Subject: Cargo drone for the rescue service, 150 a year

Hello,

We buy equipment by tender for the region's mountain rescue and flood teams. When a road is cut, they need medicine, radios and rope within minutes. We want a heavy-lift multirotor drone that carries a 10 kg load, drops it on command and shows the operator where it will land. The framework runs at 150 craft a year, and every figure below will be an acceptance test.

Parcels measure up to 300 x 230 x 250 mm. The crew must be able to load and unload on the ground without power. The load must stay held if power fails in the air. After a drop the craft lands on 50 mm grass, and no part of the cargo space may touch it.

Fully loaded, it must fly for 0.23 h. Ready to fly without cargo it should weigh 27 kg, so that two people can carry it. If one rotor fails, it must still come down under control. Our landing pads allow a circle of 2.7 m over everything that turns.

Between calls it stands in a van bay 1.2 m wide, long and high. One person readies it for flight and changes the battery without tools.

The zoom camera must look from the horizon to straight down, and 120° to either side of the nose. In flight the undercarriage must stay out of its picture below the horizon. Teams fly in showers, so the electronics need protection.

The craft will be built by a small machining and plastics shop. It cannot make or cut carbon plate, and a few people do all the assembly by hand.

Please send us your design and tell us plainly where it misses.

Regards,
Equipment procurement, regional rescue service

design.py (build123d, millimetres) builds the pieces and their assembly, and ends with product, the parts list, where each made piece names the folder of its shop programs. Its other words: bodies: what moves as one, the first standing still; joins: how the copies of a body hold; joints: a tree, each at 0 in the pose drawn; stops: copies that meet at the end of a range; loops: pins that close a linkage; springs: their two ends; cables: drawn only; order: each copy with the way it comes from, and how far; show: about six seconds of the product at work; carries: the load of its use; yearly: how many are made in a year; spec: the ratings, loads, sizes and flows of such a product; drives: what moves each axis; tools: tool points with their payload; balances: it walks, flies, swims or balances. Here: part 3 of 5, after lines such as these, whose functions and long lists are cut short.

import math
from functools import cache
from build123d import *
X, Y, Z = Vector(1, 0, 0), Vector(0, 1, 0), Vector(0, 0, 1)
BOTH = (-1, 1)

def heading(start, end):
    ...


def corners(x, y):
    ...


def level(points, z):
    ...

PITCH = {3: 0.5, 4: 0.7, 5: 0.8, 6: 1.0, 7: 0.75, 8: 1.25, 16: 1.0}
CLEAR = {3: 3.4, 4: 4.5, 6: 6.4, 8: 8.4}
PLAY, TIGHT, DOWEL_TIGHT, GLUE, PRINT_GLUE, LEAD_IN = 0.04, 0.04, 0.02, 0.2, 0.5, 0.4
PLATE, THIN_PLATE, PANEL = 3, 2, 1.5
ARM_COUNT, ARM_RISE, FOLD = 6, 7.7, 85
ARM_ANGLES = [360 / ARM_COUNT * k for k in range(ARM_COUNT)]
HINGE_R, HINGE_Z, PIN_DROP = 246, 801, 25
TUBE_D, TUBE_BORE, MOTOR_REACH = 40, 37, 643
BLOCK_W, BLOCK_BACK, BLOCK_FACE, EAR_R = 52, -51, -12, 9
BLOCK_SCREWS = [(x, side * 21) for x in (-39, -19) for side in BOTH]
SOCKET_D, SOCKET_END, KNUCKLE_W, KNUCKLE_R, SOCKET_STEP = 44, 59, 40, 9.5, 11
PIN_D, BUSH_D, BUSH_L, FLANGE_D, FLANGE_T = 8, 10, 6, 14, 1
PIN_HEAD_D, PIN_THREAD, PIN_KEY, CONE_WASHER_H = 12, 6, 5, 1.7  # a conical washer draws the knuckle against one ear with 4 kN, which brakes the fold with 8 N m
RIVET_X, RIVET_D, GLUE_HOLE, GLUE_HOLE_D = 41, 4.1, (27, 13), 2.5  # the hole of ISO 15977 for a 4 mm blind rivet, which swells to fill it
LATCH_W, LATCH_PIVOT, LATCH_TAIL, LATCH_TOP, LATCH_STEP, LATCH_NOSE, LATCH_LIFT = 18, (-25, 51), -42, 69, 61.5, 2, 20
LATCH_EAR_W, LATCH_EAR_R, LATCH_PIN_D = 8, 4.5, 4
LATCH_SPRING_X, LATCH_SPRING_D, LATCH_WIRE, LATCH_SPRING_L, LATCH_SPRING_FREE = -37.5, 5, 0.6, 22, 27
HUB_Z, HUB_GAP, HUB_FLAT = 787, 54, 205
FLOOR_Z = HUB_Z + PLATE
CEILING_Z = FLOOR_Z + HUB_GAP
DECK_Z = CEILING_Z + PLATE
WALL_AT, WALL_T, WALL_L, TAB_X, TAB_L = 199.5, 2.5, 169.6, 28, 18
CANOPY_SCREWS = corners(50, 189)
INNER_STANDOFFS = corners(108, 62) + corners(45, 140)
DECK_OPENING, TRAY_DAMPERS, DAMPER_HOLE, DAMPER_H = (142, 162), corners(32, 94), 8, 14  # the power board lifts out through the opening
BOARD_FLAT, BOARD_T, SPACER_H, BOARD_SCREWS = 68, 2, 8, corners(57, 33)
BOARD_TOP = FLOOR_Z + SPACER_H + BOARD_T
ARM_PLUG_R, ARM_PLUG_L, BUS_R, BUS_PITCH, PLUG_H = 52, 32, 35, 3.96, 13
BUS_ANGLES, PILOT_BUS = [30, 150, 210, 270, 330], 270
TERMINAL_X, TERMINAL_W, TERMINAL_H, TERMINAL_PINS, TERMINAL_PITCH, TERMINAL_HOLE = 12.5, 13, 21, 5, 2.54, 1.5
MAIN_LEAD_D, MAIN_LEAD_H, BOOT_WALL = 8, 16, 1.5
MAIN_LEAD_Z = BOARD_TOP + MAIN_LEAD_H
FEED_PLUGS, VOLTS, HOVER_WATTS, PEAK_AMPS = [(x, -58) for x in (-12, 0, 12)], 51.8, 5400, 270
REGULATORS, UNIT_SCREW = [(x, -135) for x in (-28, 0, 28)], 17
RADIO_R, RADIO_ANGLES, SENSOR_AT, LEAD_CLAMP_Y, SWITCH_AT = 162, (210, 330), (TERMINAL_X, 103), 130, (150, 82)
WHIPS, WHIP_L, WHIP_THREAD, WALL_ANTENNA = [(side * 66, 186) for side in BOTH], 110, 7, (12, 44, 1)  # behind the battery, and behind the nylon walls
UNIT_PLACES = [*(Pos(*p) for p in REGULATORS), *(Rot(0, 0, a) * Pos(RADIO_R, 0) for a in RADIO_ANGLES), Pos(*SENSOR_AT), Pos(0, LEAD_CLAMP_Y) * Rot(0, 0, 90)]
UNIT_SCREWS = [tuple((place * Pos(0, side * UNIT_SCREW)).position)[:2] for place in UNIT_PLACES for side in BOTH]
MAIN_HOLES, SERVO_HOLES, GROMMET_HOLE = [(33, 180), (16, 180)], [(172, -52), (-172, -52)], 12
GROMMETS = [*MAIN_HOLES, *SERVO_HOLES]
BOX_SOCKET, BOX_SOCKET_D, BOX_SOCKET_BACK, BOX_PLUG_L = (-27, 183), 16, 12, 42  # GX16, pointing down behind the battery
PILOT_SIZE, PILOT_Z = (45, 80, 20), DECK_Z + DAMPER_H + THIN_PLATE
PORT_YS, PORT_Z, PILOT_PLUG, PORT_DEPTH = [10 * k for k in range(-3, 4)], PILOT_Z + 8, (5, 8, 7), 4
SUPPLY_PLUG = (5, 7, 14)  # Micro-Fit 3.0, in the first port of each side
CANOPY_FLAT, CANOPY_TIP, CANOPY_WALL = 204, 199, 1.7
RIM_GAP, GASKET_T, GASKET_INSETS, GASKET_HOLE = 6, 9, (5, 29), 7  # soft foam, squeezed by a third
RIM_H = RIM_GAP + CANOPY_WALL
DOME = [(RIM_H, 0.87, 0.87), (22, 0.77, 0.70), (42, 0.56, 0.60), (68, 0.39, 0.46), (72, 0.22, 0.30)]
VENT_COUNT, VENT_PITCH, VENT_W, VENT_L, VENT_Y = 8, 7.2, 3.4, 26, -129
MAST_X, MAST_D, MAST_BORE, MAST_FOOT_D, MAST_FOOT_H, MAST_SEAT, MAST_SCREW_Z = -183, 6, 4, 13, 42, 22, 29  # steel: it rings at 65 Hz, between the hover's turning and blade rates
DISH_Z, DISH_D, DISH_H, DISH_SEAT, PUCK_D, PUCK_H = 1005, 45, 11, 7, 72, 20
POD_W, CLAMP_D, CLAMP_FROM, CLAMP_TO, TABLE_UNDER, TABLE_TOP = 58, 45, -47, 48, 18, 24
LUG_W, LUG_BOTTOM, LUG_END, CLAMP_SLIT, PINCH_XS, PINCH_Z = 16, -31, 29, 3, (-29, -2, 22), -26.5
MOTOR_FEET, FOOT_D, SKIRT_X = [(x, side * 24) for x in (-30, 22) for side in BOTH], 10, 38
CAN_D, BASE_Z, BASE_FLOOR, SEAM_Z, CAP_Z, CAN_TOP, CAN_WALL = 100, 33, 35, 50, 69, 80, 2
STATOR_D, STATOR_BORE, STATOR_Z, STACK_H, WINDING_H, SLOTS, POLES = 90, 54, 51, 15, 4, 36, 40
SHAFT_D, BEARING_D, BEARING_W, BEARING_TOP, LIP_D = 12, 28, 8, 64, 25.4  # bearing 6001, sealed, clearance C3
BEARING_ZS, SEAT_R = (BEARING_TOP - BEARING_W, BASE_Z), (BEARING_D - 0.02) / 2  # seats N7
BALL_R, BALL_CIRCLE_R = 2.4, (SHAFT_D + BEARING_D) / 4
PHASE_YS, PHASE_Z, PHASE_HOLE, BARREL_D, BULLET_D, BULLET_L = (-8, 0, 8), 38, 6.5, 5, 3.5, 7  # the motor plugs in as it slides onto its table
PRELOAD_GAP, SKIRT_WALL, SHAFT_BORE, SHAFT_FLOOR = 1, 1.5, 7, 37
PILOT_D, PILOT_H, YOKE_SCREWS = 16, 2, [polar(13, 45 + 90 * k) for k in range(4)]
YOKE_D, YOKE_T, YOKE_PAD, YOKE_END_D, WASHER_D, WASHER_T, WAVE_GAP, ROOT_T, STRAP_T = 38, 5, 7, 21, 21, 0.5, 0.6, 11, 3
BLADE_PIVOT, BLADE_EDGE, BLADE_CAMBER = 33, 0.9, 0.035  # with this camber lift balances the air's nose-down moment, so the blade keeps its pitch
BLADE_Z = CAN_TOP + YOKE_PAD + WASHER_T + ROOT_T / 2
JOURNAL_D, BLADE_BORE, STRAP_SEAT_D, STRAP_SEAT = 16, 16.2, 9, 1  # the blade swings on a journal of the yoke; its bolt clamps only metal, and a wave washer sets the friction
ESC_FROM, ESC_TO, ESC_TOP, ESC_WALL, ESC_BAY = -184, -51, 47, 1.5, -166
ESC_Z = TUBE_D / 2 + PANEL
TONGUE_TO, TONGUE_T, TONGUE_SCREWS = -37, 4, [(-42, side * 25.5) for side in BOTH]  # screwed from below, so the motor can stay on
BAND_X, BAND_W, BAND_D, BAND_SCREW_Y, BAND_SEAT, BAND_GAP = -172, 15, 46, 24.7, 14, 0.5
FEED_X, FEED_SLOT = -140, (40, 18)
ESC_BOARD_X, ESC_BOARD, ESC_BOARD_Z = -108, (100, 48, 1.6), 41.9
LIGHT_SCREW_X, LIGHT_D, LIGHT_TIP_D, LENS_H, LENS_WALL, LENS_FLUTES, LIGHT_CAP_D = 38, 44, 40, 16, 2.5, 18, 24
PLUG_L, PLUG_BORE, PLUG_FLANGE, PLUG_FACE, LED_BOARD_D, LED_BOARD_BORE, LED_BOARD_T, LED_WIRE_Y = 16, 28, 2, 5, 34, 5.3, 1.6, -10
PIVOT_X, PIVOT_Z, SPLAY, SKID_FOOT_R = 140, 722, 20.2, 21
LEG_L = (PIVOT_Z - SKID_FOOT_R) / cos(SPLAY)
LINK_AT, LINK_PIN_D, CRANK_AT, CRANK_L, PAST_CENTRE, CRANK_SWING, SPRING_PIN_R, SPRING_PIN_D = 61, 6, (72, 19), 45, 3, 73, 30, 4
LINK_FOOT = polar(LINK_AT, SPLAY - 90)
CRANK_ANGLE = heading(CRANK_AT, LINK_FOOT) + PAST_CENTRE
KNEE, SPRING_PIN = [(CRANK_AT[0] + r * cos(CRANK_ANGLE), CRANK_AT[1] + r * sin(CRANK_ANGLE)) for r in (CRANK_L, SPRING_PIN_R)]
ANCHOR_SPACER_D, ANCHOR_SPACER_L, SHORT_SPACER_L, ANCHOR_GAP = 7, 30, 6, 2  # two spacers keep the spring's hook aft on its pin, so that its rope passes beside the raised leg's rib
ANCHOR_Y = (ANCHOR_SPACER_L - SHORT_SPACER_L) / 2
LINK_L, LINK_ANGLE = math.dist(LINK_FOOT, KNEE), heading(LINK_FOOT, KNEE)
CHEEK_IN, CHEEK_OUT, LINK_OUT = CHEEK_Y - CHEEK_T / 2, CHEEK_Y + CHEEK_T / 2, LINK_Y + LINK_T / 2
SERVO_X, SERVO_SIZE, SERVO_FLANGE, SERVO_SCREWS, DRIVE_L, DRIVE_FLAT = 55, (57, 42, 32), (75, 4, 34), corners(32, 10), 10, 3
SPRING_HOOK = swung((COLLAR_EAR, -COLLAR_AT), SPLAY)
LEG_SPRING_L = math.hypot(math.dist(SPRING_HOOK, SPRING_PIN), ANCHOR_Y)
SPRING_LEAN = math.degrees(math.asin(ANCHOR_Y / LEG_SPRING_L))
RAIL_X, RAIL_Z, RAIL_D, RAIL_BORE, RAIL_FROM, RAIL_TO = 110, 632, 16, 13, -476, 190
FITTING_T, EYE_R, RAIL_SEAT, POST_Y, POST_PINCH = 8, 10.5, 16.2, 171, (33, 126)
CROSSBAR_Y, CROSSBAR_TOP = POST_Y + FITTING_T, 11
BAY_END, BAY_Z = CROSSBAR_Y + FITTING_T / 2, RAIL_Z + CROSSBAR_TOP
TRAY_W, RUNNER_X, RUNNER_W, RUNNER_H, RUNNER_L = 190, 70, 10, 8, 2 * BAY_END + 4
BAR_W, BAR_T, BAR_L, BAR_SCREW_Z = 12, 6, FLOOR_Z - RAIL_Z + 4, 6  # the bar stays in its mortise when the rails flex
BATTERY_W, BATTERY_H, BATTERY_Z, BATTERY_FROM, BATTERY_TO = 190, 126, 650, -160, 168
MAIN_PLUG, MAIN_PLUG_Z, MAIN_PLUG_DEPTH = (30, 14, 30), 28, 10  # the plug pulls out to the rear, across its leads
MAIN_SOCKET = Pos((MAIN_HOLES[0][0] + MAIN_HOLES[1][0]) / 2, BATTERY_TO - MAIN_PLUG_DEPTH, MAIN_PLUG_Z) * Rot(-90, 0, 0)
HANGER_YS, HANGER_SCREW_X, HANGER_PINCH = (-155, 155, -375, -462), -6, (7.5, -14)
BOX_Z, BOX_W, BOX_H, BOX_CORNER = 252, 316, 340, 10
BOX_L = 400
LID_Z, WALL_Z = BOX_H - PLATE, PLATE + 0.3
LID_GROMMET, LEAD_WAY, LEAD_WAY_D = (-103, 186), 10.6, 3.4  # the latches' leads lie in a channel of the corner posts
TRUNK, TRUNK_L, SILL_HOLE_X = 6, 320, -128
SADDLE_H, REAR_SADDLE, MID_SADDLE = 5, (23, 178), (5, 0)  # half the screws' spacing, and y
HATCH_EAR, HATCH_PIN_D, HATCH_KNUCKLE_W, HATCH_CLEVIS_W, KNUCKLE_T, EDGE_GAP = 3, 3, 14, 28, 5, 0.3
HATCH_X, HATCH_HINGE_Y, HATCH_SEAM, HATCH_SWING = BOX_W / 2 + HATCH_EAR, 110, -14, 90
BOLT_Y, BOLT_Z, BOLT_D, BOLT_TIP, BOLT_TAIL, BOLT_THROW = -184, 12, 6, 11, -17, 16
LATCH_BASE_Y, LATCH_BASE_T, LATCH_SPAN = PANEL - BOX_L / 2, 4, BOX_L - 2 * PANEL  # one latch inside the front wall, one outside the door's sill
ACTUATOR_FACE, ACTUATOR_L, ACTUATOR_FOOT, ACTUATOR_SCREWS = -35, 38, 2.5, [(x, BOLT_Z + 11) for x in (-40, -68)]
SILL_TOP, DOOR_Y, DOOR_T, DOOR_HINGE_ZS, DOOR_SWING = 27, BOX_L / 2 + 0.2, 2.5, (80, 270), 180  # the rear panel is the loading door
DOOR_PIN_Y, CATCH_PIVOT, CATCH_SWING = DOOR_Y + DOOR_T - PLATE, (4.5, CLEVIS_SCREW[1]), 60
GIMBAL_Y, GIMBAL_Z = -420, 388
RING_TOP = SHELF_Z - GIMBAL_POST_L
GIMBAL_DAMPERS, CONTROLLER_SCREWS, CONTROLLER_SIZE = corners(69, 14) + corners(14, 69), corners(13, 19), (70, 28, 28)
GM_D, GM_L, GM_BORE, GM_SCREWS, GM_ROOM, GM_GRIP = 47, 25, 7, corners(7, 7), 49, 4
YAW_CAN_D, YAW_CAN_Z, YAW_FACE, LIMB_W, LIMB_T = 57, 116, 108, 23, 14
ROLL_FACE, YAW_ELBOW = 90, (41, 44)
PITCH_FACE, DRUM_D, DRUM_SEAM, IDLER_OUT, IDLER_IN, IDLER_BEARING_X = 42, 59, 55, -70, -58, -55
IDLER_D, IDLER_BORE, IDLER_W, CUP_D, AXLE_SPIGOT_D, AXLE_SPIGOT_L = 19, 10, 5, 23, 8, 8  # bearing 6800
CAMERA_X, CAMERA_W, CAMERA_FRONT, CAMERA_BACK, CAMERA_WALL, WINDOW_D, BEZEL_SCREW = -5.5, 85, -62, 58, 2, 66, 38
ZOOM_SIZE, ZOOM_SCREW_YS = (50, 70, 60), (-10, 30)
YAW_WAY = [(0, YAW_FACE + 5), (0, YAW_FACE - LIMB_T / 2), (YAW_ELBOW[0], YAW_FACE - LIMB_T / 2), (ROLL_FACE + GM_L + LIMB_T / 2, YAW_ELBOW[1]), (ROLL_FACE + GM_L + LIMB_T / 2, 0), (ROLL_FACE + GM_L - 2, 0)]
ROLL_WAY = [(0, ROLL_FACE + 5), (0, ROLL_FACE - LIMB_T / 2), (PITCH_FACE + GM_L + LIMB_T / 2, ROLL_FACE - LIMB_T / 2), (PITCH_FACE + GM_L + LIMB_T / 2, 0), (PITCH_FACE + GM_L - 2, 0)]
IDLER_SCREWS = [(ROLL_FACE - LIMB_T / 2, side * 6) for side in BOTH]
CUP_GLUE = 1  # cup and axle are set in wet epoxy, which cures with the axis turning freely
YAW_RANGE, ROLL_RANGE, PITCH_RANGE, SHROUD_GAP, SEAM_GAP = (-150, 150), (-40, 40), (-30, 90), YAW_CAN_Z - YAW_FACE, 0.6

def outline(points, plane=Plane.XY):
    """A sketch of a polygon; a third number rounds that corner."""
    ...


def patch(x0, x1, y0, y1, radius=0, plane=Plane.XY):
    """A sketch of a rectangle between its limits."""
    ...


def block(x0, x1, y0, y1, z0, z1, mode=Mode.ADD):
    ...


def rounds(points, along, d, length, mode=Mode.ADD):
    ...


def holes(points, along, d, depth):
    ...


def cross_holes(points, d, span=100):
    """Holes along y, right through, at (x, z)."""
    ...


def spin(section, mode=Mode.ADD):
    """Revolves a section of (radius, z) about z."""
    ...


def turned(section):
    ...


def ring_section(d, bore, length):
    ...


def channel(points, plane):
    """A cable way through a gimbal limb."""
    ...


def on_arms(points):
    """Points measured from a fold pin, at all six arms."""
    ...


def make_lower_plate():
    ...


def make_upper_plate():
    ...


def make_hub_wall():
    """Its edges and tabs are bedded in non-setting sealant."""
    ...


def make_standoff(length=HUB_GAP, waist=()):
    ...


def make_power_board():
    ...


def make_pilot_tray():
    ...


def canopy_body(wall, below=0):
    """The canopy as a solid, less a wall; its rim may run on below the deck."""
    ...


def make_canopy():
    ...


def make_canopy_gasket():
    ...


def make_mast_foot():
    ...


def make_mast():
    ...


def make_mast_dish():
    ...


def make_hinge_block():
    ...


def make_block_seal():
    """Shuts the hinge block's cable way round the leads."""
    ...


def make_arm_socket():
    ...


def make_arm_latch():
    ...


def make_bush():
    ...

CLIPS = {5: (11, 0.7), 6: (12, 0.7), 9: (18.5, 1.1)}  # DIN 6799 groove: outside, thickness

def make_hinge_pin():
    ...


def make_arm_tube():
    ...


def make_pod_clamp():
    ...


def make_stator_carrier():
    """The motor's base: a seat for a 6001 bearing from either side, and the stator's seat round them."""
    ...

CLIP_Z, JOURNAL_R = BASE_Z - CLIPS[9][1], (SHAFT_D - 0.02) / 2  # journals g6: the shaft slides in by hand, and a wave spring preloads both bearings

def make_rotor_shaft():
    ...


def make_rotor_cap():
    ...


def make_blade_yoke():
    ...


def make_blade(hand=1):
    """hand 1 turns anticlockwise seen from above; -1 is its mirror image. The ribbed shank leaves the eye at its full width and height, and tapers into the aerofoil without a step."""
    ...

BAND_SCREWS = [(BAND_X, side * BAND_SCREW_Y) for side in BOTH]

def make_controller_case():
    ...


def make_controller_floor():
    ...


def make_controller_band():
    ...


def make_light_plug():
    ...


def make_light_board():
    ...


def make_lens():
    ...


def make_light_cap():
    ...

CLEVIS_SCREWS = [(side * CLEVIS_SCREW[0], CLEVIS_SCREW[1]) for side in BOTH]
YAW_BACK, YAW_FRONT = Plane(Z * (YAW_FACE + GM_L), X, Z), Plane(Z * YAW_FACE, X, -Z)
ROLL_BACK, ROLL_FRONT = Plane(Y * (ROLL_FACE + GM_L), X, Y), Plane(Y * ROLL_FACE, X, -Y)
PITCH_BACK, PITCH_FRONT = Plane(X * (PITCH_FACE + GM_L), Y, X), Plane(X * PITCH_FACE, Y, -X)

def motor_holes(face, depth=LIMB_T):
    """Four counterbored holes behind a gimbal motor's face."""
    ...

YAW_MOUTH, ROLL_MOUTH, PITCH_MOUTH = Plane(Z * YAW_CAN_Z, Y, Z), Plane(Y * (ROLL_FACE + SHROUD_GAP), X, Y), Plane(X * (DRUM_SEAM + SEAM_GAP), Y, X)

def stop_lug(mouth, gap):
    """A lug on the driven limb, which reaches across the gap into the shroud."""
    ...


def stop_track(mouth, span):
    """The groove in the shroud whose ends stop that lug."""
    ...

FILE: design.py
def make_yaw_arm():
    back, (y, z) = ROLL_FACE + GM_L, YAW_ELBOW
    side = [(-LIMB_T, YAW_FACE), (y + 2, YAW_FACE, 24), (back + LIMB_T, z + 4, 24), (back + LIMB_T, -LIMB_T, 4), (back, -LIMB_T), (back, z - 4, 10), (y - 2, YAW_FACE - LIMB_T, 10), (-LIMB_T, YAW_FACE - LIMB_T, 4)]
    with BuildPart() as arm:
        extrude(outline(side, Plane.YZ), LIMB_W / 2, both=True)
        revolve(outline([(0, back), (GM_ROOM / 2, back), (GM_ROOM / 2, ROLL_FACE + SHROUD_GAP), (YAW_CAN_D / 2 - 1, ROLL_FACE + SHROUD_GAP), (YAW_CAN_D / 2 - 1, back + 3, 2), (0, back + 3)]), Axis.Y)
        add(channel(YAW_WAY, Plane.YZ), mode=Mode.SUBTRACT)
        motor_holes(YAW_FRONT)
        motor_holes(ROLL_BACK)
        stop_lug(YAW_MOUTH, SHROUD_GAP)
        stop_track(ROLL_MOUTH, ROLL_RANGE)
    return arm.part


def make_roll_yoke():
    back, bar = PITCH_FACE + GM_L, ROLL_FACE - LIMB_T
    end = back + LIMB_T
    with BuildPart() as yoke:
        extrude(outline([(IDLER_IN, bar), (back, bar, 4), (back, 0), (end, 0), (end, ROLL_FACE, 12), (IDLER_IN, ROLL_FACE)]), LIMB_W / 2, both=True)
        revolve(outline([(back, 0), (back, GM_ROOM / 2), (DRUM_SEAM + SEAM_GAP, GM_ROOM / 2), (DRUM_SEAM + SEAM_GAP, DRUM_D / 2), (end, DRUM_D / 2, 2), (end, 0)], Plane.XZ), Axis.X)
        add(channel(ROLL_WAY, Plane.XY), mode=Mode.SUBTRACT)
        motor_holes(ROLL_FRONT)
        motor_holes(PITCH_BACK)
        stop_lug(ROLL_MOUTH, SHROUD_GAP)
        stop_track(PITCH_MOUTH, PITCH_RANGE)
        holes([(IDLER_IN, y, z) for y, z in IDLER_SCREWS], X, 2.3, 11)
    return yoke.part

def make_idler_arm():
    face, cup = CAMERA_X - CAMERA_W / 2 - 1, (CUP_D + CUP_GLUE) / 2
    with BuildPart() as arm:
        extrude(outline([(IDLER_OUT, 0), (IDLER_IN, 0), (IDLER_IN, ROLL_FACE), (IDLER_OUT, ROLL_FACE, 3)]), LIMB_W / 2, both=True)
        revolve(outline([(IDLER_OUT, 0), (IDLER_OUT, DRUM_D / 2, 2), (face, DRUM_D / 2), (face, DRUM_D / 2 - 2), (IDLER_IN, DRUM_D / 2 - 2), (IDLER_IN, cup + 2.5), (face, cup + 2.5),
                         (face, cup + LEAD_IN), (face - LEAD_IN, cup), (IDLER_IN, cup), (IDLER_IN, 0)], Plane.XZ), Axis.X)
        holes([(IDLER_IN, y, z) for y, z in IDLER_SCREWS], -X, CLEAR[3], GM_GRIP)
        holes([(IDLER_IN - GM_GRIP, y, z) for y, z in IDLER_SCREWS], -X, 6, LIMB_T)
    return arm.part


CUP_IN, CUP_FLOOR, CUP_L = (IDLER_D - 0.01) / 2, IDLER_BEARING_X - IDLER_IN, IDLER_BEARING_X - IDLER_IN + IDLER_W + 0.5  # seat M7
BEARING_CUP = [(CUP_IN - 1, 0), (CUP_D / 2, 0), (CUP_D / 2, CUP_L), (CUP_IN + LEAD_IN, CUP_L), (CUP_IN, CUP_L - LEAD_IN), (CUP_IN, CUP_FLOOR), (CUP_IN - 1, CUP_FLOOR)]
AXLE_R, AXLE_SHOULDER = (IDLER_BORE + 0.01) / 2, CAMERA_X - CAMERA_W / 2 - IDLER_BEARING_X  # journal k6
IDLER_AXLE = [(0, 0), (AXLE_R - LEAD_IN, 0), (AXLE_R, LEAD_IN), (AXLE_R, IDLER_W), (6, IDLER_W), (6, AXLE_SHOULDER), (AXLE_SPIGOT_D / 2, AXLE_SHOULDER),
              (AXLE_SPIGOT_D / 2, AXLE_SHOULDER + AXLE_SPIGOT_L - LEAD_IN), (AXLE_SPIGOT_D / 2 - LEAD_IN, AXLE_SHOULDER + AXLE_SPIGOT_L), (0, AXLE_SHOULDER + AXLE_SPIGOT_L)]


def make_bearing_cup():
    return turned(BEARING_CUP)


def make_idler_axle():
    return turned(IDLER_AXLE)


BEZEL_SCREWS = [(CAMERA_X + x, z) for x, z in corners(BEZEL_SCREW, BEZEL_SCREW)]


def make_camera_shell():
    mouth, left, right = Plane((CAMERA_X, CAMERA_FRONT, 0), X, Y), CAMERA_X - CAMERA_W / 2, CAMERA_X + CAMERA_W / 2
    seat = -ZOOM_SIZE[2] / 2
    with BuildPart() as shell:
        with BuildSketch(mouth):
            RectangleRounded(CAMERA_W, CAMERA_W, 4)
        extrude(amount=CAMERA_BACK - CAMERA_FRONT)
        fillet(shell.edges().group_by(Axis.Y)[-1], 3)
        with BuildSketch(mouth):
            Rectangle(CAMERA_W - 2 * CAMERA_WALL, CAMERA_W - 2 * CAMERA_WALL)
            with Locations(*corners(BEZEL_SCREW, BEZEL_SCREW)):
                RectangleRounded(7, 7, 1, mode=Mode.SUBTRACT)
        extrude(amount=CAMERA_BACK - CAMERA_FRONT - CAMERA_WALL, mode=Mode.SUBTRACT)
        revolve(outline([(right, 0), (right, DRUM_D / 2), (DRUM_SEAM, DRUM_D / 2), (DRUM_SEAM, GM_ROOM / 2), (PITCH_FACE, GM_ROOM / 2), (PITCH_FACE, 0)], Plane.XZ), Axis.X)
        rounds([(left, 0, 0)], X, AXLE_SPIGOT_D + 5, AXLE_SPIGOT_L)
        holes([(left, 0, 0)], X, AXLE_SPIGOT_D + PRINT_GLUE, AXLE_SPIGOT_L)
        rounds([(CAMERA_X, y, seat) for y in ZOOM_SCREW_YS], -Z, 16, CAMERA_W / 2 + seat)
        holes([(CAMERA_X, y, seat) for y in ZOOM_SCREW_YS], -Z, CLEAR[3], GM_GRIP)
        holes([(CAMERA_X, y, seat - GM_GRIP) for y in ZOOM_SCREW_YS], -Z, 6, LIMB_T)
        holes([(PITCH_FACE, 0, 0)], -X, GM_BORE, LIMB_T)
        motor_holes(PITCH_FRONT, CAMERA_W + 2)  # the driver comes through the far wall
        stop_lug(PITCH_MOUTH, SEAM_GAP)
        holes([(x, CAMERA_FRONT, z) for x, z in BEZEL_SCREWS], Y, 2.3, 12)
    return shell.part


def make_camera_bezel():
    with BuildPart() as bezel:
        with BuildSketch():
            RectangleRounded(CAMERA_W, CAMERA_W, 4)
        extrude(amount=PLATE)
        holes([(0, 0, 0)], Z, WINDOW_D - 6, PLATE)
        holes([(0, 0, 1)], Z, WINDOW_D, PLATE)
        holes(level(corners(BEZEL_SCREW, BEZEL_SCREW), 0), Z, CLEAR[3], PLATE)
    return bezel.part


# ================= Bought parts
BUTTON = {3: (5.7, 1.65, 2), 4: (7.6, 2.2, 2.5), 6: (10.5, 3.3, 4)}  # ISO 7380: head, height, key


def shank(d, length):
    return [(0, -length), (d / 2 - 0.6 * PITCH[d], -length), (d / 2, 0.6 * PITCH[d] - length), (d / 2, 0)]


@cache
def make_screw(d, length):
    head, high, key = BUTTON[d]
    with BuildPart() as screw:
        spin([*shank(d, length), (head / 2, 0), (head / 2, 0.2 * high), (0.42 * head, 0.6 * high), (0.24 * head, high), (0, high)])
        with BuildSketch(Plane.XY.offset(high)):
            RegularPolygon(key / 2, 6, major_radius=False)
        extrude(amount=-0.6 * high, mode=Mode.SUBTRACT)
    return screw.part


def make_thumb_screw(d, length):
    return turned([*shank(d, length), (d, 0), (d, d + 1), (2 * d, d + 2), (2 * d, 2 * d + 1.5, 0.5), (0, 2 * d + 1.5)])


def make_cone_washer():
    return turned([(3.2, CONE_WASHER_H - 1.5), (6, 0), (7, 0), (7, 1.5), (4.5, CONE_WASHER_H), (3.2, CONE_WASHER_H)])


def make_tapping_screw():
    with BuildPart() as screw:
        spin([(0, -13), (0.3, -13), (1.45, -10.7), (1.45, 0), (2.75, 0), (2.75, 1.4), (1.8, 2.4), (0, 2.4)])
        block(-1.4, 1.4, -0.35, 0.35, 1.2, 3, Mode.SUBTRACT)
        block(-0.35, 0.35, -1.4, 1.4, 1.2, 3, Mode.SUBTRACT)
    return screw.part


def make_nut(d, flats, height):
    with BuildPart() as nut:
        with BuildSketch():
            RegularPolygon(flats / 2, 6, major_radius=False)
            Circle(d / 2, mode=Mode.SUBTRACT)
        extrude(amount=height)
    return nut.part


def make_dowel(d, length):
    return turned([(0, 0), (0.4 * d, 0), (d / 2, 0.1 * d), (d / 2, length - 0.1 * d), (0.4 * d, length), (0, length)])


def make_clip(groove):
    outside, thick = CLIPS[groove]
    with BuildPart() as clip:
        spin(ring_section(outside, groove, thick))
        block(0, outside, -0.42 * groove, 0.42 * groove, 0, thick, Mode.SUBTRACT)
    return clip.part


def make_race(d, bore, width):  # the outer ring takes in the balls and seals
    """One ring of a ball bearing."""
    return turned([(*p, 0.45) for p in ring_section(d, bore, width)])


def make_outer_ring():  # the row of balls is drawn as one ring
    with BuildPart() as ring:
        add(make_race(BEARING_D, 17.2, BEARING_W))
        with Locations((0, 0, BEARING_W / 2)):
            Torus(BALL_CIRCLE_R, BALL_R)
    return ring.part


def make_inner_ring():
    """The balls run in its deep groove, and hold it both ways along the shaft."""
    with BuildPart() as ring:
        add(make_race(17.1, SHAFT_D, BEARING_W))
        with Locations((0, 0, BEARING_W / 2)):
            Torus(BALL_CIRCLE_R, BALL_R + PLAY, mode=Mode.SUBTRACT)
    return ring.part


def make_rivet():
    return turned([(0.8, -6), (RIVET_D / 2, -6), (2.8, -5), (2.8, -4), (RIVET_D / 2, -3.65), (RIVET_D / 2, 0), (4, 0), (3, 1.2), (0.8, 1.2)])


def make_stator():
    r, yoke = STATOR_D / 2, STATOR_BORE / 2 + 4
    with BuildPart() as stator:
        with BuildSketch():
            Circle(r)
            Circle(STATOR_BORE / 2, mode=Mode.SUBTRACT)
            with PolarLocations(r, SLOTS):
                Rectangle(3, 1.6, mode=Mode.SUBTRACT)
        extrude(amount=STACK_H)
        with BuildSketch(Plane.XY.offset(-WINDING_H)):  # one coil on each tooth
            with PolarLocations((yoke + r - 2) / 2, SLOTS, 180 / SLOTS):
                Rectangle(r - 2 - yoke, 5)
        extrude(amount=STACK_H + 2 * WINDING_H)
    return stator.part


def make_magnet_ring():
    inner, gap = CAN_D / 2 - CAN_WALL, 0.5
    with BuildPart() as ring:
        spin([(inner, SEAM_Z + gap), (CAN_D / 2, SEAM_Z + gap), (CAN_D / 2, CAP_Z), (inner, CAP_Z)])
        with BuildSketch(Plane.XY.offset(STATOR_Z)):
            with PolarLocations(STATOR_D / 2 + gap, POLES):
                Rectangle(3, 6, align=(Align.MIN, Align.CENTER))
        extrude(amount=STACK_H - gap)
    return ring.part


def make_speed_controller():
    length, width, thick = ESC_BOARD
    with BuildPart() as board:
        block(-length / 2, length / 2, -width / 2, width / 2, 0, thick)
        with BuildSketch(Plane.XY.offset(thick)):  # transistors, padded against the finned roof
            with GridLocations(14, 18, 6, 2):
                Rectangle(10, 12)
        extrude(amount=ESC_TOP - ESC_WALL - ESC_BOARD_Z - thick)
        rounds([(-45, side * 17, -6) for side in BOTH], X, 12.5, 30)  # capacitors
        block(2, 12, -10, 10, -14, 0)  # supply and signal terminals
        block(length / 2 - 18, length / 2 - 10, -11, 11, -6, 0)  # phase terminals
    return board.part


def phase_poles(x):
    return [(x, y, PHASE_Z) for y in PHASE_YS]


def make_phase_socket():
    with BuildPart() as socket:
        block(ESC_TO - 10, ESC_TO - 4, -11, 11, PHASE_Z - 3, ESC_BOARD_Z)
        rounds(phase_poles(ESC_TO), -X, BARREL_D, 4)
        holes(phase_poles(ESC_TO), -X, BULLET_D, BULLET_L + 1)
    return socket.part


def make_phase_plug():
    with BuildPart() as plug:
        block(ESC_TO + 4, ESC_TO + 9, -11, 11, PHASE_Z - 3, PHASE_Z + 3)
        rounds(phase_poles(ESC_TO + 4), -X, BARREL_D, 3.8)
        rounds(phase_poles(ESC_TO + 1), -X, BULLET_D, BULLET_L + 1)
    return plug.part


def make_damper():
    neck, top = DAMPER_HOLE / 2, DAMPER_H + THIN_PLATE
    return turned([(0, -PLATE - 2), (5, -PLATE - 2), (6, -PLATE), (neck, -PLATE), (neck, 0), (7, 0), (6, 2), (10, DAMPER_H / 2, 4), (6, DAMPER_H - 2), (7, DAMPER_H), (neck, DAMPER_H), (neck, top),
                   (6.5, top), (5, top + 3), (2, top + 4), (2, top + 16, 1.5), (0, top + 16)])


def make_grommet():
    r = GROMMET_HOLE / 2
    return turned([(4.2, -1.5), (r + 1.5, -1.5), (r + 1.5, 0), (r, 0), (r, PLATE), (r + 1.5, PLATE), (r + 1.5, PLATE + 1.5), (4.2, PLATE + 1.5)])


def make_feed_grommet():
    """Lines the cable slot, and closes the gap between arm tube and controller."""
    length, width = FEED_SLOT
    with BuildPart() as grommet:
        for more, height, mode in ((0, -7, Mode.ADD), (2, -1, Mode.ADD), (-2, -7, Mode.SUBTRACT)):
            with BuildSketch(Plane.XY.offset(1)):
                SlotOverall(length + more, width + more)
            extrude(amount=height, mode=mode)
    return grommet.part


def make_vent_membrane():
    """Stuck behind the canopy's slots, it passes air and stops rain."""
    half = VENT_COUNT * VENT_PITCH / 2 + 3
    with BuildPart() as membrane:
        add(canopy_body(CANOPY_WALL))
        block(-half, half, VENT_Y - VENT_L / 2 - 4, VENT_Y + VENT_L / 2 + 4, RIM_H, DOME[-1][0], Mode.INTERSECT)
        add(Pos(0, 0, -0.5) * canopy_body(CANOPY_WALL), mode=Mode.SUBTRACT)
    return membrane.part


def make_rail_plug():
    r = RAIL_BORE / 2
    barbs = [p for z in (-8, -5) for p in ((r - 0.5, z), (r + 0.3, z + 2), (r + 0.3, z + 3))]
    return turned([(0, -8), *barbs, (r, -2), (r, 0), (8.5, 0), (8.5, 3, 1.2), (0, 3)])


def make_case(width, length, height, screwed=False, window=0):
    """A boxed electronic unit or plug; a screwed one has two M3 threads underneath."""
    with BuildPart() as case:
        with BuildSketch():
            RectangleRounded(width, length, min(width, length) / 8)
        extrude(amount=height)
        chamfer(case.edges().group_by(Axis.Z)[-1], 0.5)
        if screwed:
            holes([(0, side * UNIT_SCREW, 0) for side in BOTH], Z, 3, 7)
        if window:
            cross_holes([(0, window)], 9)
    return case.part


SUPPLY_PORTS, PORTS = [[Plane((side * (PILOT_SIZE[0] / 2 - PORT_DEPTH), y, PORT_Z - PILOT_Z), Z, X * side).location for side in BOTH for y in ys] for ys in (PORT_YS[:1], PORT_YS[1:])]


def make_flight_controller():
    with BuildPart() as case:
        add(make_case(*PILOT_SIZE))
        for plug, ports in ((SUPPLY_PLUG, SUPPLY_PORTS), (PILOT_PLUG, PORTS)):
            socket = make_case(*[size - TIGHT for size in plug])
            add([port * socket for port in ports], mode=Mode.SUBTRACT)
    return case.part


def make_switch():
    return turned([(0, -19), (3, -19), (3, -14), (4.75, -14), (4.75, -PLATE), (3.5, -PLATE), (3.5, 3), (2, 3), (2, 8), (0, 8)])


def make_box_socket():
    r = BOX_SOCKET_D / 2
    return turned([(0, -BOX_SOCKET_BACK), (r, -BOX_SOCKET_BACK), (r, 0), (9.5, 0), (9.5, 14), (7.5, 16), (7.5, 32), (5.5, 34), (5.5, BOX_PLUG_L), (0, BOX_PLUG_L)])


def make_whip():
    r = WHIP_THREAD / 2
    return turned([(0, -8), (r, -8), (r, 0), (5, 0), (5, 22), (4, 26), (3.5, WHIP_L, 2), (0, WHIP_L)])


def make_terminal_boot():
    with BuildPart() as boot:
        add(make_case(TERMINAL_W + 2 * BOOT_WALL, TERMINAL_W + 2 * BOOT_WALL, TERMINAL_H + BOOT_WALL))
        rounds([(0, 0, MAIN_LEAD_H)], Y, MAIN_LEAD_D + 2 * BOOT_WALL, 26)
        add(make_case(TERMINAL_W - TIGHT, TERMINAL_W - TIGHT, TERMINAL_H), mode=Mode.SUBTRACT)
        holes([(0, 0, MAIN_LEAD_H)], Y, MAIN_LEAD_D + 0.2, 26)
    return boot.part


def make_lead_clamp():
    """Grips both battery leads, so that no pull or twist reaches their lugs."""
    high = MAIN_LEAD_Z - FLOOR_Z
    with BuildPart() as clamp:
        add(make_case(8, 42, high + 7, True))
        holes([(-4, side * TERMINAL_X, high) for side in BOTH], X, MAIN_LEAD_D + 0.1, 8)
    return clamp.part


def make_trunking():
    with BuildPart() as trunking:
        with BuildSketch(Plane.XZ):
            Rectangle(TRUNK, TRUNK)
            Rectangle(TRUNK - 1.4, TRUNK - 1.4, mode=Mode.SUBTRACT)
        extrude(amount=TRUNK_L / 2, both=True)
    return trunking.part


def make_catch_base():
    y, z = CATCH_PIVOT
    with BuildPart() as base:
        block(-13, 13, -HATCH_EAR, y - 3, z - 5, z + 5)
        for x in (-7, 5.1):
            block(x, x + 1.9, y - 3, y + 2.5, z - 3, z + 3)
        rounds([(-7, y, z)], X, 2.5, 14)
        cross_holes(CLEVIS_SCREWS, 3)
    return base.part


def make_catch_lever():  # its over-centre spring is left out
    y, z = CATCH_PIVOT
    with BuildPart() as lever:
        with BuildSketch(Plane.YZ):
            add(outline([(y + 1, z), (y - 1, z), (y - 1, -PLATE), (-9, -PLATE), (-9, -PLATE - 2), (y + 4, -PLATE - 2), (y + 4, -PLATE), (y + 1, -PLATE, 2)]))
            with Locations(CATCH_PIVOT):
                Circle(2.6)
                Circle(1.27, mode=Mode.SUBTRACT)
        extrude(amount=5, both=True)
    return lever.part


def make_saddle(half):
    with BuildPart() as saddle:
        with BuildSketch():
            SlotCenterToCenter(2 * half, 7)
        extrude(amount=SADDLE_H)
        block(-2.1, 2.1, -4, 4, 0, 4.1, Mode.SUBTRACT)
        holes([(side * half, 0, 0) for side in BOTH], Z, CLEAR[3], SADDLE_H)
    return saddle.part


def make_gnss_puck():
    with BuildPart() as puck:
        spin([(0, 0), (DISH_D / 2 + 4, 0), (PUCK_D / 2, 5, 2), (PUCK_D / 2, 13, 3), (PUCK_D / 2 - 9, PUCK_H - 1, 10), (0, PUCK_H)])
        holes([(0, -PUCK_D / 2, 14)], Y, 5.5, 6)  # status light
    return puck.part


def make_battery_handle():
    """The pack's rubber end plate with its ribbed carrying strap."""
    middle = BATTERY_H / 2
    wing = [(16, 25), (21, 43, 4), (49, 50, 60), (78, 43, 5), (84, 0, 150)]
    wing += [(p[0], -p[1], *p[2:]) for p in wing[-2::-1]]
    grip = [(-60, BATTERY_FROM), (-52, -BAY_END, 8), (52, -BAY_END, 8), (60, BATTERY_FROM), (48, BATTERY_FROM), (44, 6 - BAY_END, 4), (-44, 6 - BAY_END, 4), (-48, BATTERY_FROM)]
    with BuildPart() as handle:
        extrude(outline(wing + [(-p[0], -p[1], *p[2:]) for p in wing], Plane((0, BATTERY_FROM, middle), X, -Y)), 4)
        chamfer(handle.edges().group_by(Axis.Y)[0], 2.5)
        extrude(outline(grip, Plane.XY.offset(middle)), 21, both=True)
        for x in [side * x for side in BOTH for x in (13, 20, 27, 34, 41)]:
            extrude(outline([(x - 1.6, -BAY_END), (x + 1.6, -BAY_END), (x, 2 - BAY_END)], Plane.XY.offset(middle)), 14, both=True, mode=Mode.SUBTRACT)
    return handle.part


def make_battery():
    with BuildPart() as battery:
        extrude(patch(-BATTERY_W / 2, BATTERY_W / 2, 0, BATTERY_H, 2, Plane.XZ.offset(-BATTERY_TO)), BATTERY_TO - BATTERY_FROM)
        for x in (-RUNNER_X, RUNNER_X):
            block(x - RUNNER_W / 2 - 0.3, x + RUNNER_W / 2 + 0.3, BATTERY_FROM, BATTERY_TO, 0, BAY_Z + THIN_PLATE + RUNNER_H - BATTERY_Z, Mode.SUBTRACT)
        block(-BAR_W / 2, BAR_W / 2, BATTERY_TO, BAY_END, 5, 30)  # buffer
        add(MAIN_SOCKET * make_case(*[size - TIGHT for size in MAIN_PLUG]), mode=Mode.SUBTRACT)
    return battery.part


def make_servo_case():
    x = SERVO_X - CRANK_AT[0]
    with BuildPart() as case:
        for width, depth, height in (SERVO_FLANGE, SERVO_SIZE):
            extrude(patch(x - width / 2, x + width / 2, -height / 2, height / 2, 2, Plane.XZ), depth)
        chamfer(case.edges().group_by(Axis.Y)[0], 1.5)
        holes([(0, 0, 0)], -Y, 16.05, 14)
        cross_holes([(x + a, b) for a, b in SERVO_SCREWS], CLEAR[3])
    return case.part


def make_servo_hub():
    with BuildPart() as hub:
        rounds([(0, 0, 0.3)], Z, 16, 13.7)
        with BuildSketch():
            Circle(PIN_D / 2)
            add(patch(DRIVE_FLAT + 0.02, PIN_D, -PIN_D, PIN_D), mode=Mode.SUBTRACT)
        extrude(amount=DRIVE_L, mode=Mode.SUBTRACT)
    return hub.part


def make_anchor_spacer(length):
    return turned(ring_section(ANCHOR_SPACER_D, SPRING_PIN_D + 0.2, length))


def make_leg_spring():  # its coils are drawn as a tube
    """Hook, coils, second hook, and a tail of coated wire rope that ends in an open hook. When the leg is up, the rope lies on the smooth crank shaft."""
    end = LEG_SPRING_L
    with BuildPart() as spring:
        spin([(0, 7.4), (0.4, 7.4), (0.4, 13), (4, 13), (4, 97), (0.4, 97), (0.4, 104.2), (0, 104.2)])
        holes([(0, 0, 14)], Z, 6, 82)
        holes([(1.8, 0, 13)], Z, 2, 84)
        with Locations(Pos(0, 0, 4.1) * Rot(0, 90, 0), Pos(0, 0, 107.5) * Rot(90, 0, 0)):
            Torus(3.5, 0.5, rotation=(0, 0, 45))
        spin([(0, 110.8), (0.4, 110.8), (0.4, 112), (2.6, 116), (0.5, 134), (0.5, end - 28), (2.6, end - 10), (0.4, end - 4), (0.4, end - 2.4), (0, end - 2.4)])
        with Locations(Pos(0, 0, end) * Rot(90, 0, 0)):
            Torus(SPRING_PIN_D / 2 + 0.52, 0.5)
        block(-4, -0.5, -1, 1, end - 2.4, end + 1.6, Mode.SUBTRACT)
    return spring.part


def make_actuator_case():
    base = LATCH_BASE_Y + LATCH_BASE_T
    with BuildPart() as case:
        block(ACTUATOR_FACE - ACTUATOR_L, ACTUATOR_FACE, base, base + 22, BOLT_Z - 7.5, BOLT_Z + 7.5)
        block(ACTUATOR_FACE - ACTUATOR_L, ACTUATOR_FACE, base, base + ACTUATOR_FOOT, BOLT_Z, SILL_TOP)
        holes([(ACTUATOR_FACE, BOLT_Y, BOLT_Z)], -X, 7.05, 12 + BOLT_THROW)
        holes([(x, base, z) for x, z in ACTUATOR_SCREWS], Y, CLEAR[3], ACTUATOR_FOOT)
    return case.part


def make_actuator_rod():
    end = ACTUATOR_FACE - 12 - BOLT_TAIL
    return turned([(0, end), (3.5, end), (3.5, 0), (2, 0), (2, -9), (0, -9)])


def make_gimbal_controller():
    width, depth, height = CONTROLLER_SIZE
    with BuildPart() as case:
        extrude(patch(-width / 2, width / 2, -depth / 2, depth / 2, 2), height)
        extrude(patch(-18, 18, -23, 23, 3), 2)
        block(-19, 19, -depth / 2, 1 - depth / 2, 14, 25, Mode.SUBTRACT)
        rounds([(x, -depth / 2, height / 2 + z) for x, z in corners(29.5, 10)], -Y, 4.5, 1)
        holes(level(CONTROLLER_SCREWS, 0), Z, CLEAR[3], 2)
    return case.part


def make_gimbal_stator():
    with BuildPart() as stator:
        spin([(GM_BORE / 2, 0), (GM_D / 2, 0), (GM_D / 2, 7), (20, 7), (20, 18.5), (7, 18.5), (7, 19), (5.02, 19), (5.02, 4), (GM_BORE / 2, 4)])
        holes(level(GM_SCREWS, 0), Z, 3, 5.5)
    return stator.part


def make_gimbal_rotor():
    with BuildPart() as rotor:
        spin([(GM_BORE / 2, 4.5), (5, 4.5), (5, 19), (20.5, 19), (20.5, 7.5), (GM_D / 2, 7.5), (GM_D / 2, GM_L, 1.5), (GM_BORE / 2, GM_L)])
        holes(level(GM_SCREWS, GM_L), -Z, 3, 5.5)
    return rotor.part


def make_zoom_block():
    width, length, height = ZOOM_SIZE
    front, hood = CAMERA_FRONT - 1, WINDOW_D / 2 - 3.2
    with BuildPart() as zoom:
        block(-width / 2, width / 2, -25, length - 25, -height / 2, height / 2)
        revolve(outline([(0, -25), (24, -25), (24, front + 12), (hood, front + 10), (hood, front), (26, front), (23, front + 3), (19, front + 3), (16, front + 6), (8, front + 3.5), (0, front + 3)]), Axis.Y)
        holes([(0, y, -height / 2) for y in ZOOM_SCREW_YS], Z, 3, 6)
    return zoom.part


# ================= Places
def seat(point, way):
    """Where a screw, pin or bush sits, with its head toward the way given."""
    return Plane(Vector(point), z_dir=way).location


def seats(points, way):
    return [seat(p, way) for p in points]


def within(frames, places):
    return [frame * place for frame in frames for place in places]


def copies(piece, frames, places=(Location(),)):
    return [place * piece for place in within(frames, places)]


SPOKES = [Rot(0, 0, angle) for angle in ARM_ANGLES]
HINGES = within(SPOKES, [Pos(HINGE_R, 0, HINGE_Z)])
ARMS = within(HINGES, [Rot(0, -ARM_RISE, 0)])
PODS = within(ARMS, [Pos(MOTOR_REACH, 0, PIN_DROP)])
TIPS = within(PODS, [Pos(CLAMP_TO, 0, 0) * Rot(0, 90, 0)])
ROTORS = within(PODS, [Rot(0, 0, 90)])
BLADES = within(ROTORS, [Rot(0, 0, angle) * Pos(BLADE_PIVOT, 0, BLADE_Z) for angle in (0, 180)])
SIDES = [Rot(0, 0, 0), Rot(0, 0, 180)]
GEARS = within(SIDES, [Pos(PIVOT_X, 0, PIVOT_Z)])
LEGS = within(GEARS, [Rot(0, -SPLAY, 0)])
SKIDS = within(LEGS, [Pos(0, 0, -LEG_L)])
CRANKS = within(GEARS, [Pos(CRANK_AT[0], 0, CRANK_AT[1]) * Rot(0, -CRANK_ANGLE, 0)])
LINKS = within(GEARS, [Pos(LINK_FOOT[0], 0, LINK_FOOT[1]) * Rot(0, -LINK_ANGLE, 0)])
SHAFTS = [crank * Plane((0, 0, 0), Z, Y * side).location for crank, side in zip(CRANKS, BOTH)]  # both servos face forward
SERVOS = [gear * Pos(CRANK_AT[0], 0, CRANK_AT[1]) * Rot(flip, 0, 0) * Pos(0, -CHEEK_OUT, 0) for gear, flip in zip(GEARS, (0, 180))]
AFT = (1, -1)  # the sign of y toward the tail, in each gear
ANCHORS = [crank * seat((SPRING_PIN_R, aft * ANCHOR_Y, 0), Y * aft) for crank, aft in zip(CRANKS, AFT)]
LEG_SPRINGS = [gear * Pos(SPRING_HOOK[0], 0, SPRING_HOOK[1]) * Rot(0, 90 - heading(SPRING_HOOK, SPRING_PIN), 0) * Rot(-aft * SPRING_LEAN, 0, 0) for gear, aft in zip(GEARS, AFT)]
RAILS = within(SIDES, [Pos(RAIL_X, 0, RAIL_Z)])
POSTS = within([Pos(0, side * POST_Y, 0) for side in BOTH], RAILS)
BOX_HANGERS, HANGERS = [within([Pos(0, y, 0) for y in ys], RAILS) for ys in (HANGER_YS[:2], HANGER_YS[2:])]
RAIL_CLAMPS = POSTS + within([Pos(0, side * CROSSBAR_Y, 0) for side in BOTH], RAILS)
BOX = [Pos(0, 0, BOX_Z)]
FRONT, RIGHT, REAR, LEFT = [BOX[0] * Rot(0, 0, 90 * k) * Plane.XZ.offset(span / 2 - PANEL).location for k, span in enumerate((BOX_L, BOX_W) * 2)]
LEAF_HINGES = within(BOX, within(SIDES, [Pos(HATCH_X, side * HATCH_HINGE_Y, PLATE) * Rot(0, 0, -90) for side in BOTH]))
DOOR_HINGES, CATCHES = [within(BOX, [Plane((side * HATCH_X, DOOR_PIN_Y, z), Z * -side, -Y).location for z in DOOR_HINGE_ZS]) for side in (1, -1)]
BOX_HINGES = LEAF_HINGES + DOOR_HINGES
LATCHES = within(BOX, [Pos(0, shift, 0) for shift in (0, LATCH_SPAN)])
GIMBAL = [Pos(0, GIMBAL_Y, GIMBAL_Z)]
GIMBAL_MOTORS = within(GIMBAL, [face.location * Rot(180, 0, 0) for face in (YAW_BACK, ROLL_BACK, PITCH_BACK)])
MOTOR_FACES = within(GIMBAL, [face.location for face in (YAW_BACK, YAW_FRONT, ROLL_BACK, ROLL_FRONT, PITCH_BACK, PITCH_FRONT)])
BEZEL = within(GIMBAL, [Pos(CAMERA_X, CAMERA_FRONT, 0) * Rot(90, 0, 0)])

if __name__ == "__main__":
    assembly = Compound(children=[
        Pos(0, 0, HUB_Z) * make_lower_plate(),  # Lower plate-1

        Pos(0, 0, CEILING_Z) * make_upper_plate(),  # Upper plate-1
        *copies(make_hub_wall(), SPOKES, [Pos(0, -WALL_AT, FLOOR_Z + HUB_GAP / 2) * Rot(90, 0, 0)]),  # Hub wall
        *copies(make_hinge_block(), HINGES),  # Hinge block
        *copies(make_block_seal(), HINGES, [Plane((BLOCK_BACK, 0, FLOOR_Z + HUB_GAP / 2 - HINGE_Z), -Y, -X).location]),  # Block seal
        *copies(make_screw(4, 10), seats(level(on_arms(BLOCK_SCREWS), HUB_Z), -Z) + seats(level(on_arms(BLOCK_SCREWS), DECK_Z), Z)),  # Block screw
        *copies(make_standoff(), seats(level(INNER_STANDOFFS + CANOPY_SCREWS, FLOOR_Z), Z)),  # Hub standoff
        *copies(make_screw(3, 10), seats(level(INNER_STANDOFFS + CANOPY_SCREWS, HUB_Z), -Z) + seats(level(INNER_STANDOFFS, DECK_Z), Z)),  # Standoff screw
        *copies(turned(ring_section(6, 3.2, SPACER_H)), seats(level(BOARD_SCREWS, FLOOR_Z), Z)),  # Board spacer
        Pos(0, 0, FLOOR_Z + SPACER_H) * make_power_board(),  # Power board-1
        *copies(make_screw(3, 20), seats(level(BOARD_SCREWS, HUB_Z), -Z)),  # Board screw
        *copies(make_nut(3, 5.5, 4), seats(level(BOARD_SCREWS, BOARD_TOP), Z)),  # Board nut
        *copies(make_case(ARM_PLUG_L, 15.5, 8.4), SPOKES, [Pos(ARM_PLUG_R + ARM_PLUG_L / 2, 0, BOARD_TOP)]),  # Arm plug
        *copies(make_case(15.8, 8.5, PLUG_H), [Rot(0, 0, a) * Pos(BUS_R, 0, BOARD_TOP) for a in BUS_ANGLES]),  # Bus plug
        Pos(*FEED_PLUGS[1], BOARD_TOP) * make_case(9.6, 11, PLUG_H),  # Feed plug-1
        *copies(make_case(5.4, 11, PLUG_H), [Pos(*p, BOARD_TOP) for p in FEED_PLUGS[::2]]),  # Avionics plug
        *copies(make_case(TERMINAL_W, TERMINAL_W, TERMINAL_H), [Pos(side * TERMINAL_X, 0, BOARD_TOP) for side in (1, -1)]),  # Main terminal
        *copies(make_terminal_boot(), [Pos(side * TERMINAL_X, 0, BOARD_TOP) for side in (1, -1)]),  # Terminal boot
        *copies(make_case(22, 45, 13, True), [Pos(0, 0, FLOOR_Z)], UNIT_PLACES[0:3:2]),  # Avionics regulator
        *copies(make_case(28, 50, 16, True), [Pos(0, 0, FLOOR_Z)], UNIT_PLACES[1:2]),  # Payload regulator
        *copies(make_case(32, 50, 15, True), [Pos(0, 0, FLOOR_Z)], UNIT_PLACES[3:5]),  # Radio
        *copies(make_case(20, 42, 35, True, MAIN_LEAD_Z - FLOOR_Z), [Pos(0, 0, FLOOR_Z)], UNIT_PLACES[5:6]),  # Current sensor
        *copies(make_lead_clamp(), [Pos(0, 0, FLOOR_Z)], UNIT_PLACES[6:]),  # Lead clamp
        *copies(make_screw(3, 8), seats(level(UNIT_SCREWS, HUB_Z), -Z)),  # Unit screw
        *copies(make_grommet(), seats(level(GROMMETS, HUB_Z) + level([LID_GROMMET], BOX_Z + LID_Z), Z)),  # Grommet
        *copies(make_whip(), seats(level(WHIPS, HUB_Z), -Z)),  # Whip antenna
        *copies(make_nut(WHIP_THREAD, 10, 1.8), seats(level(WHIPS, FLOOR_Z), Z)),  # Antenna nut
        *copies(make_case(*WALL_ANTENNA), [Rot(0, 0, a) * Plane((WALL_AT, 0, FLOOR_Z + HUB_GAP / 2), Z, -X).location for a in RADIO_ANGLES]),  # Wall antenna
        seat((*SWITCH_AT, HUB_Z), -Z) * make_switch(),  # Arming switch-1
        seat((*SWITCH_AT, HUB_Z), -Z) * make_nut(7, 10, 1.8),  # Switch nut-1
        *copies(make_damper(), seats(level(TRAY_DAMPERS, DECK_Z), Z) + within(GIMBAL, seats(level(GIMBAL_DAMPERS, RING_TOP), Z))),  # Damper
        Pos(0, 0, DECK_Z + DAMPER_H) * make_pilot_tray(),  # Pilot tray-1
        Pos(0, 0, PILOT_Z) * make_flight_controller(),  # Flight controller-1
        *copies(make_case(*PILOT_PLUG), [Pos(0, 0, PILOT_Z)], PORTS),  # Pilot plug
        *copies(make_case(*SUPPLY_PLUG), [Pos(0, 0, PILOT_Z)], SUPPLY_PORTS),  # Pilot feed plug
        Pos(0, 0, DECK_Z + (RIM_GAP - GASKET_T) / 2) * make_canopy_gasket(),  # Canopy gasket-1
        *copies(turned(ring_section(6, 3.2, RIM_GAP)), seats(level(CANOPY_SCREWS, DECK_Z), Z)),  # Canopy spacer
        Pos(0, 0, DECK_Z) * make_canopy(),  # Canopy-1
        Pos(0, 0, DECK_Z) * make_vent_membrane(),  # Vent membrane-1
        *copies(make_thumb_screw(3, 20), seats(level(CANOPY_SCREWS, DECK_Z + RIM_H), Z)),  # Canopy screw
        Pos(MAST_X, 0, DECK_Z) * make_mast_foot(),  # Mast foot-1
        seat((MAST_X, 0, CEILING_Z), -Z) * make_nut(8, 13, 4),  # Mast nut-1
        Pos(MAST_X, 0, DECK_Z + MAST_SEAT) * make_mast(),  # Mast-1
        seat((MAST_X, MAST_D / 2 + 3, DECK_Z + MAST_SCREW_Z), Y) * turned([*shank(3, 3), (0, 0)]),  # Mast screw-1
        Pos(MAST_X, 0, DISH_Z) * make_mast_dish(),  # Mast dish-1
        Pos(MAST_X, 0, DISH_Z + DISH_H) * make_gnss_puck(),  # GNSS puck-1

        *copies(make_arm_latch(), HINGES),  # Arm latch
        *copies(make_dowel(LATCH_PIN_D, LATCH_W), HINGES, [seat((LATCH_PIVOT[0], -LATCH_W / 2, LATCH_PIVOT[1]), Y)]),  # Latch pin
        *copies(turned(ring_section(LATCH_SPRING_D, LATCH_SPRING_D - 2 * LATCH_WIRE, LATCH_SPRING_L)), HINGES, [Pos(LATCH_SPRING_X, 0, CEILING_Z - HINGE_Z)]),  # Latch spring
        *copies(make_hinge_pin(), HINGES, [seat(Y * -BLOCK_W / 2, -Y)]),  # Hinge pin
        *copies(make_cone_washer(), HINGES, [seat(Y * BLOCK_W / 2, Y)]),  # Hinge spring washer
        *copies(make_nut(PIN_THREAD, 10, 7), HINGES, [seat(Y * (BLOCK_W / 2 + CONE_WASHER_H), Y)]),  # Hinge nut
        *copies(make_arm_socket(), ARMS),  # Arm socket
        *copies(make_bush(), ARMS, [seat(Y * side * KNUCKLE_W / 2, Y * side) for side in BOTH]),  # Flanged bush
        *copies(make_arm_tube(), PODS),  # Arm tube
        *copies(make_rivet(), ARMS, [seat((RIVET_X, side * SOCKET_D / 2, PIN_DROP), Y * side) for side in BOTH]),  # Socket rivet
        *copies(make_pod_clamp(), PODS),  # Pod clamp
        *copies(make_screw(4, 16), PODS, seats([(x, LUG_W / 2, PINCH_Z) for x in PINCH_XS], Y)),  # Pod screw
        *copies(make_controller_case(), PODS),  # Controller case
        *copies(make_speed_controller(), PODS, [Pos(ESC_BOARD_X, 0, ESC_BOARD_Z)]),  # Speed controller
        *copies(make_controller_floor(), PODS, [Pos(0, 0, TUBE_D / 2)]),  # Controller floor
        *copies(make_feed_grommet(), PODS, [Pos(FEED_X, 0, ESC_Z)]),  # Feed grommet
        *copies(make_controller_band(), PODS, [Pos(BAND_X, 0, 0)]),  # Controller band
        *copies(make_screw(3, 16), PODS, seats(level(BAND_SCREWS, BAND_SEAT), -Z)),  # Band screw
        *copies(make_screw(3, 10), PODS, seats(level(TONGUE_SCREWS, TABLE_UNDER), -Z)),  # Case screw
        *copies(make_light_plug(), TIPS),  # Light plug
        *copies(make_light_board(), TIPS, [Pos(0, 0, PLUG_FACE)]),  # Light board
        *copies(make_lens(), TIPS, [Pos(0, 0, PLUG_FLANGE)]),  # Lens
        *copies(make_light_cap(), TIPS),  # Light cap
        *copies(make_screw(3, 8), PODS, [seat((LIGHT_SCREW_X, side * CLAMP_D / 2, 0), Y * side) for side in BOTH]),  # Light screw
        *copies(make_stator_carrier(), PODS),  # Stator carrier
        *copies(make_screw(4, 16), PODS, seats(level(MOTOR_FEET, TABLE_UNDER), -Z)),  # Motor screw
        *copies(make_stator(), PODS, [Pos(0, 0, STATOR_Z)]),  # Stator
        *copies(make_outer_ring(), PODS, [Pos(0, 0, z) for z in BEARING_ZS]),  # Motor bearing outer
        *copies(make_inner_ring(), PODS, [Pos(0, 0, z) for z in BEARING_ZS]),  # Motor bearing inner
        *copies(turned(ring_section(PHASE_HOLE, BARREL_D, 4)), PODS, seats(phase_poles(ESC_TO), -X)),  # Lead grommet
        *copies(make_phase_socket(), PODS),  # Phase socket
        *copies(make_phase_plug(), PODS),  # Phase plug
        *copies(turned(ring_section(PILOT_D, SHAFT_D + 0.3, PRELOAD_GAP)), PODS, [Pos(0, 0, BEARING_TOP)]),  # Preload washer
        *copies(make_magnet_ring(), ROTORS),  # Magnet ring
        *copies(make_rotor_cap(), ROTORS),  # Rotor cap
        *copies(make_rotor_shaft(), ROTORS),  # Rotor shaft
        *copies(make_clip(9), PODS, [Pos(0, 0, CLIP_Z)]),  # Shaft clip
        *copies(make_blade_yoke(), ROTORS, [Pos(0, 0, CAN_TOP)]),  # Blade yoke
        *copies(make_screw(4, 12), ROTORS, seats(level(YOKE_SCREWS, CAN_TOP + YOKE_T), Z)),  # Yoke screw
        *copies(turned(ring_section(WASHER_D, BLADE_BORE, WASHER_T)), BLADES, [Pos(0, 0, -ROOT_T / 2 - WASHER_T), Pos(0, 0, ROOT_T / 2)]),  # Blade washer
        *copies(turned(ring_section(WASHER_D, BLADE_BORE, WAVE_GAP)), BLADES, [Pos(0, 0, ROOT_T / 2 + WASHER_T)]),  # Blade wave washer
        *copies(make_blade(1), [place for k, place in enumerate(BLADES) if k % 4 < 2]),  # Blade CCW
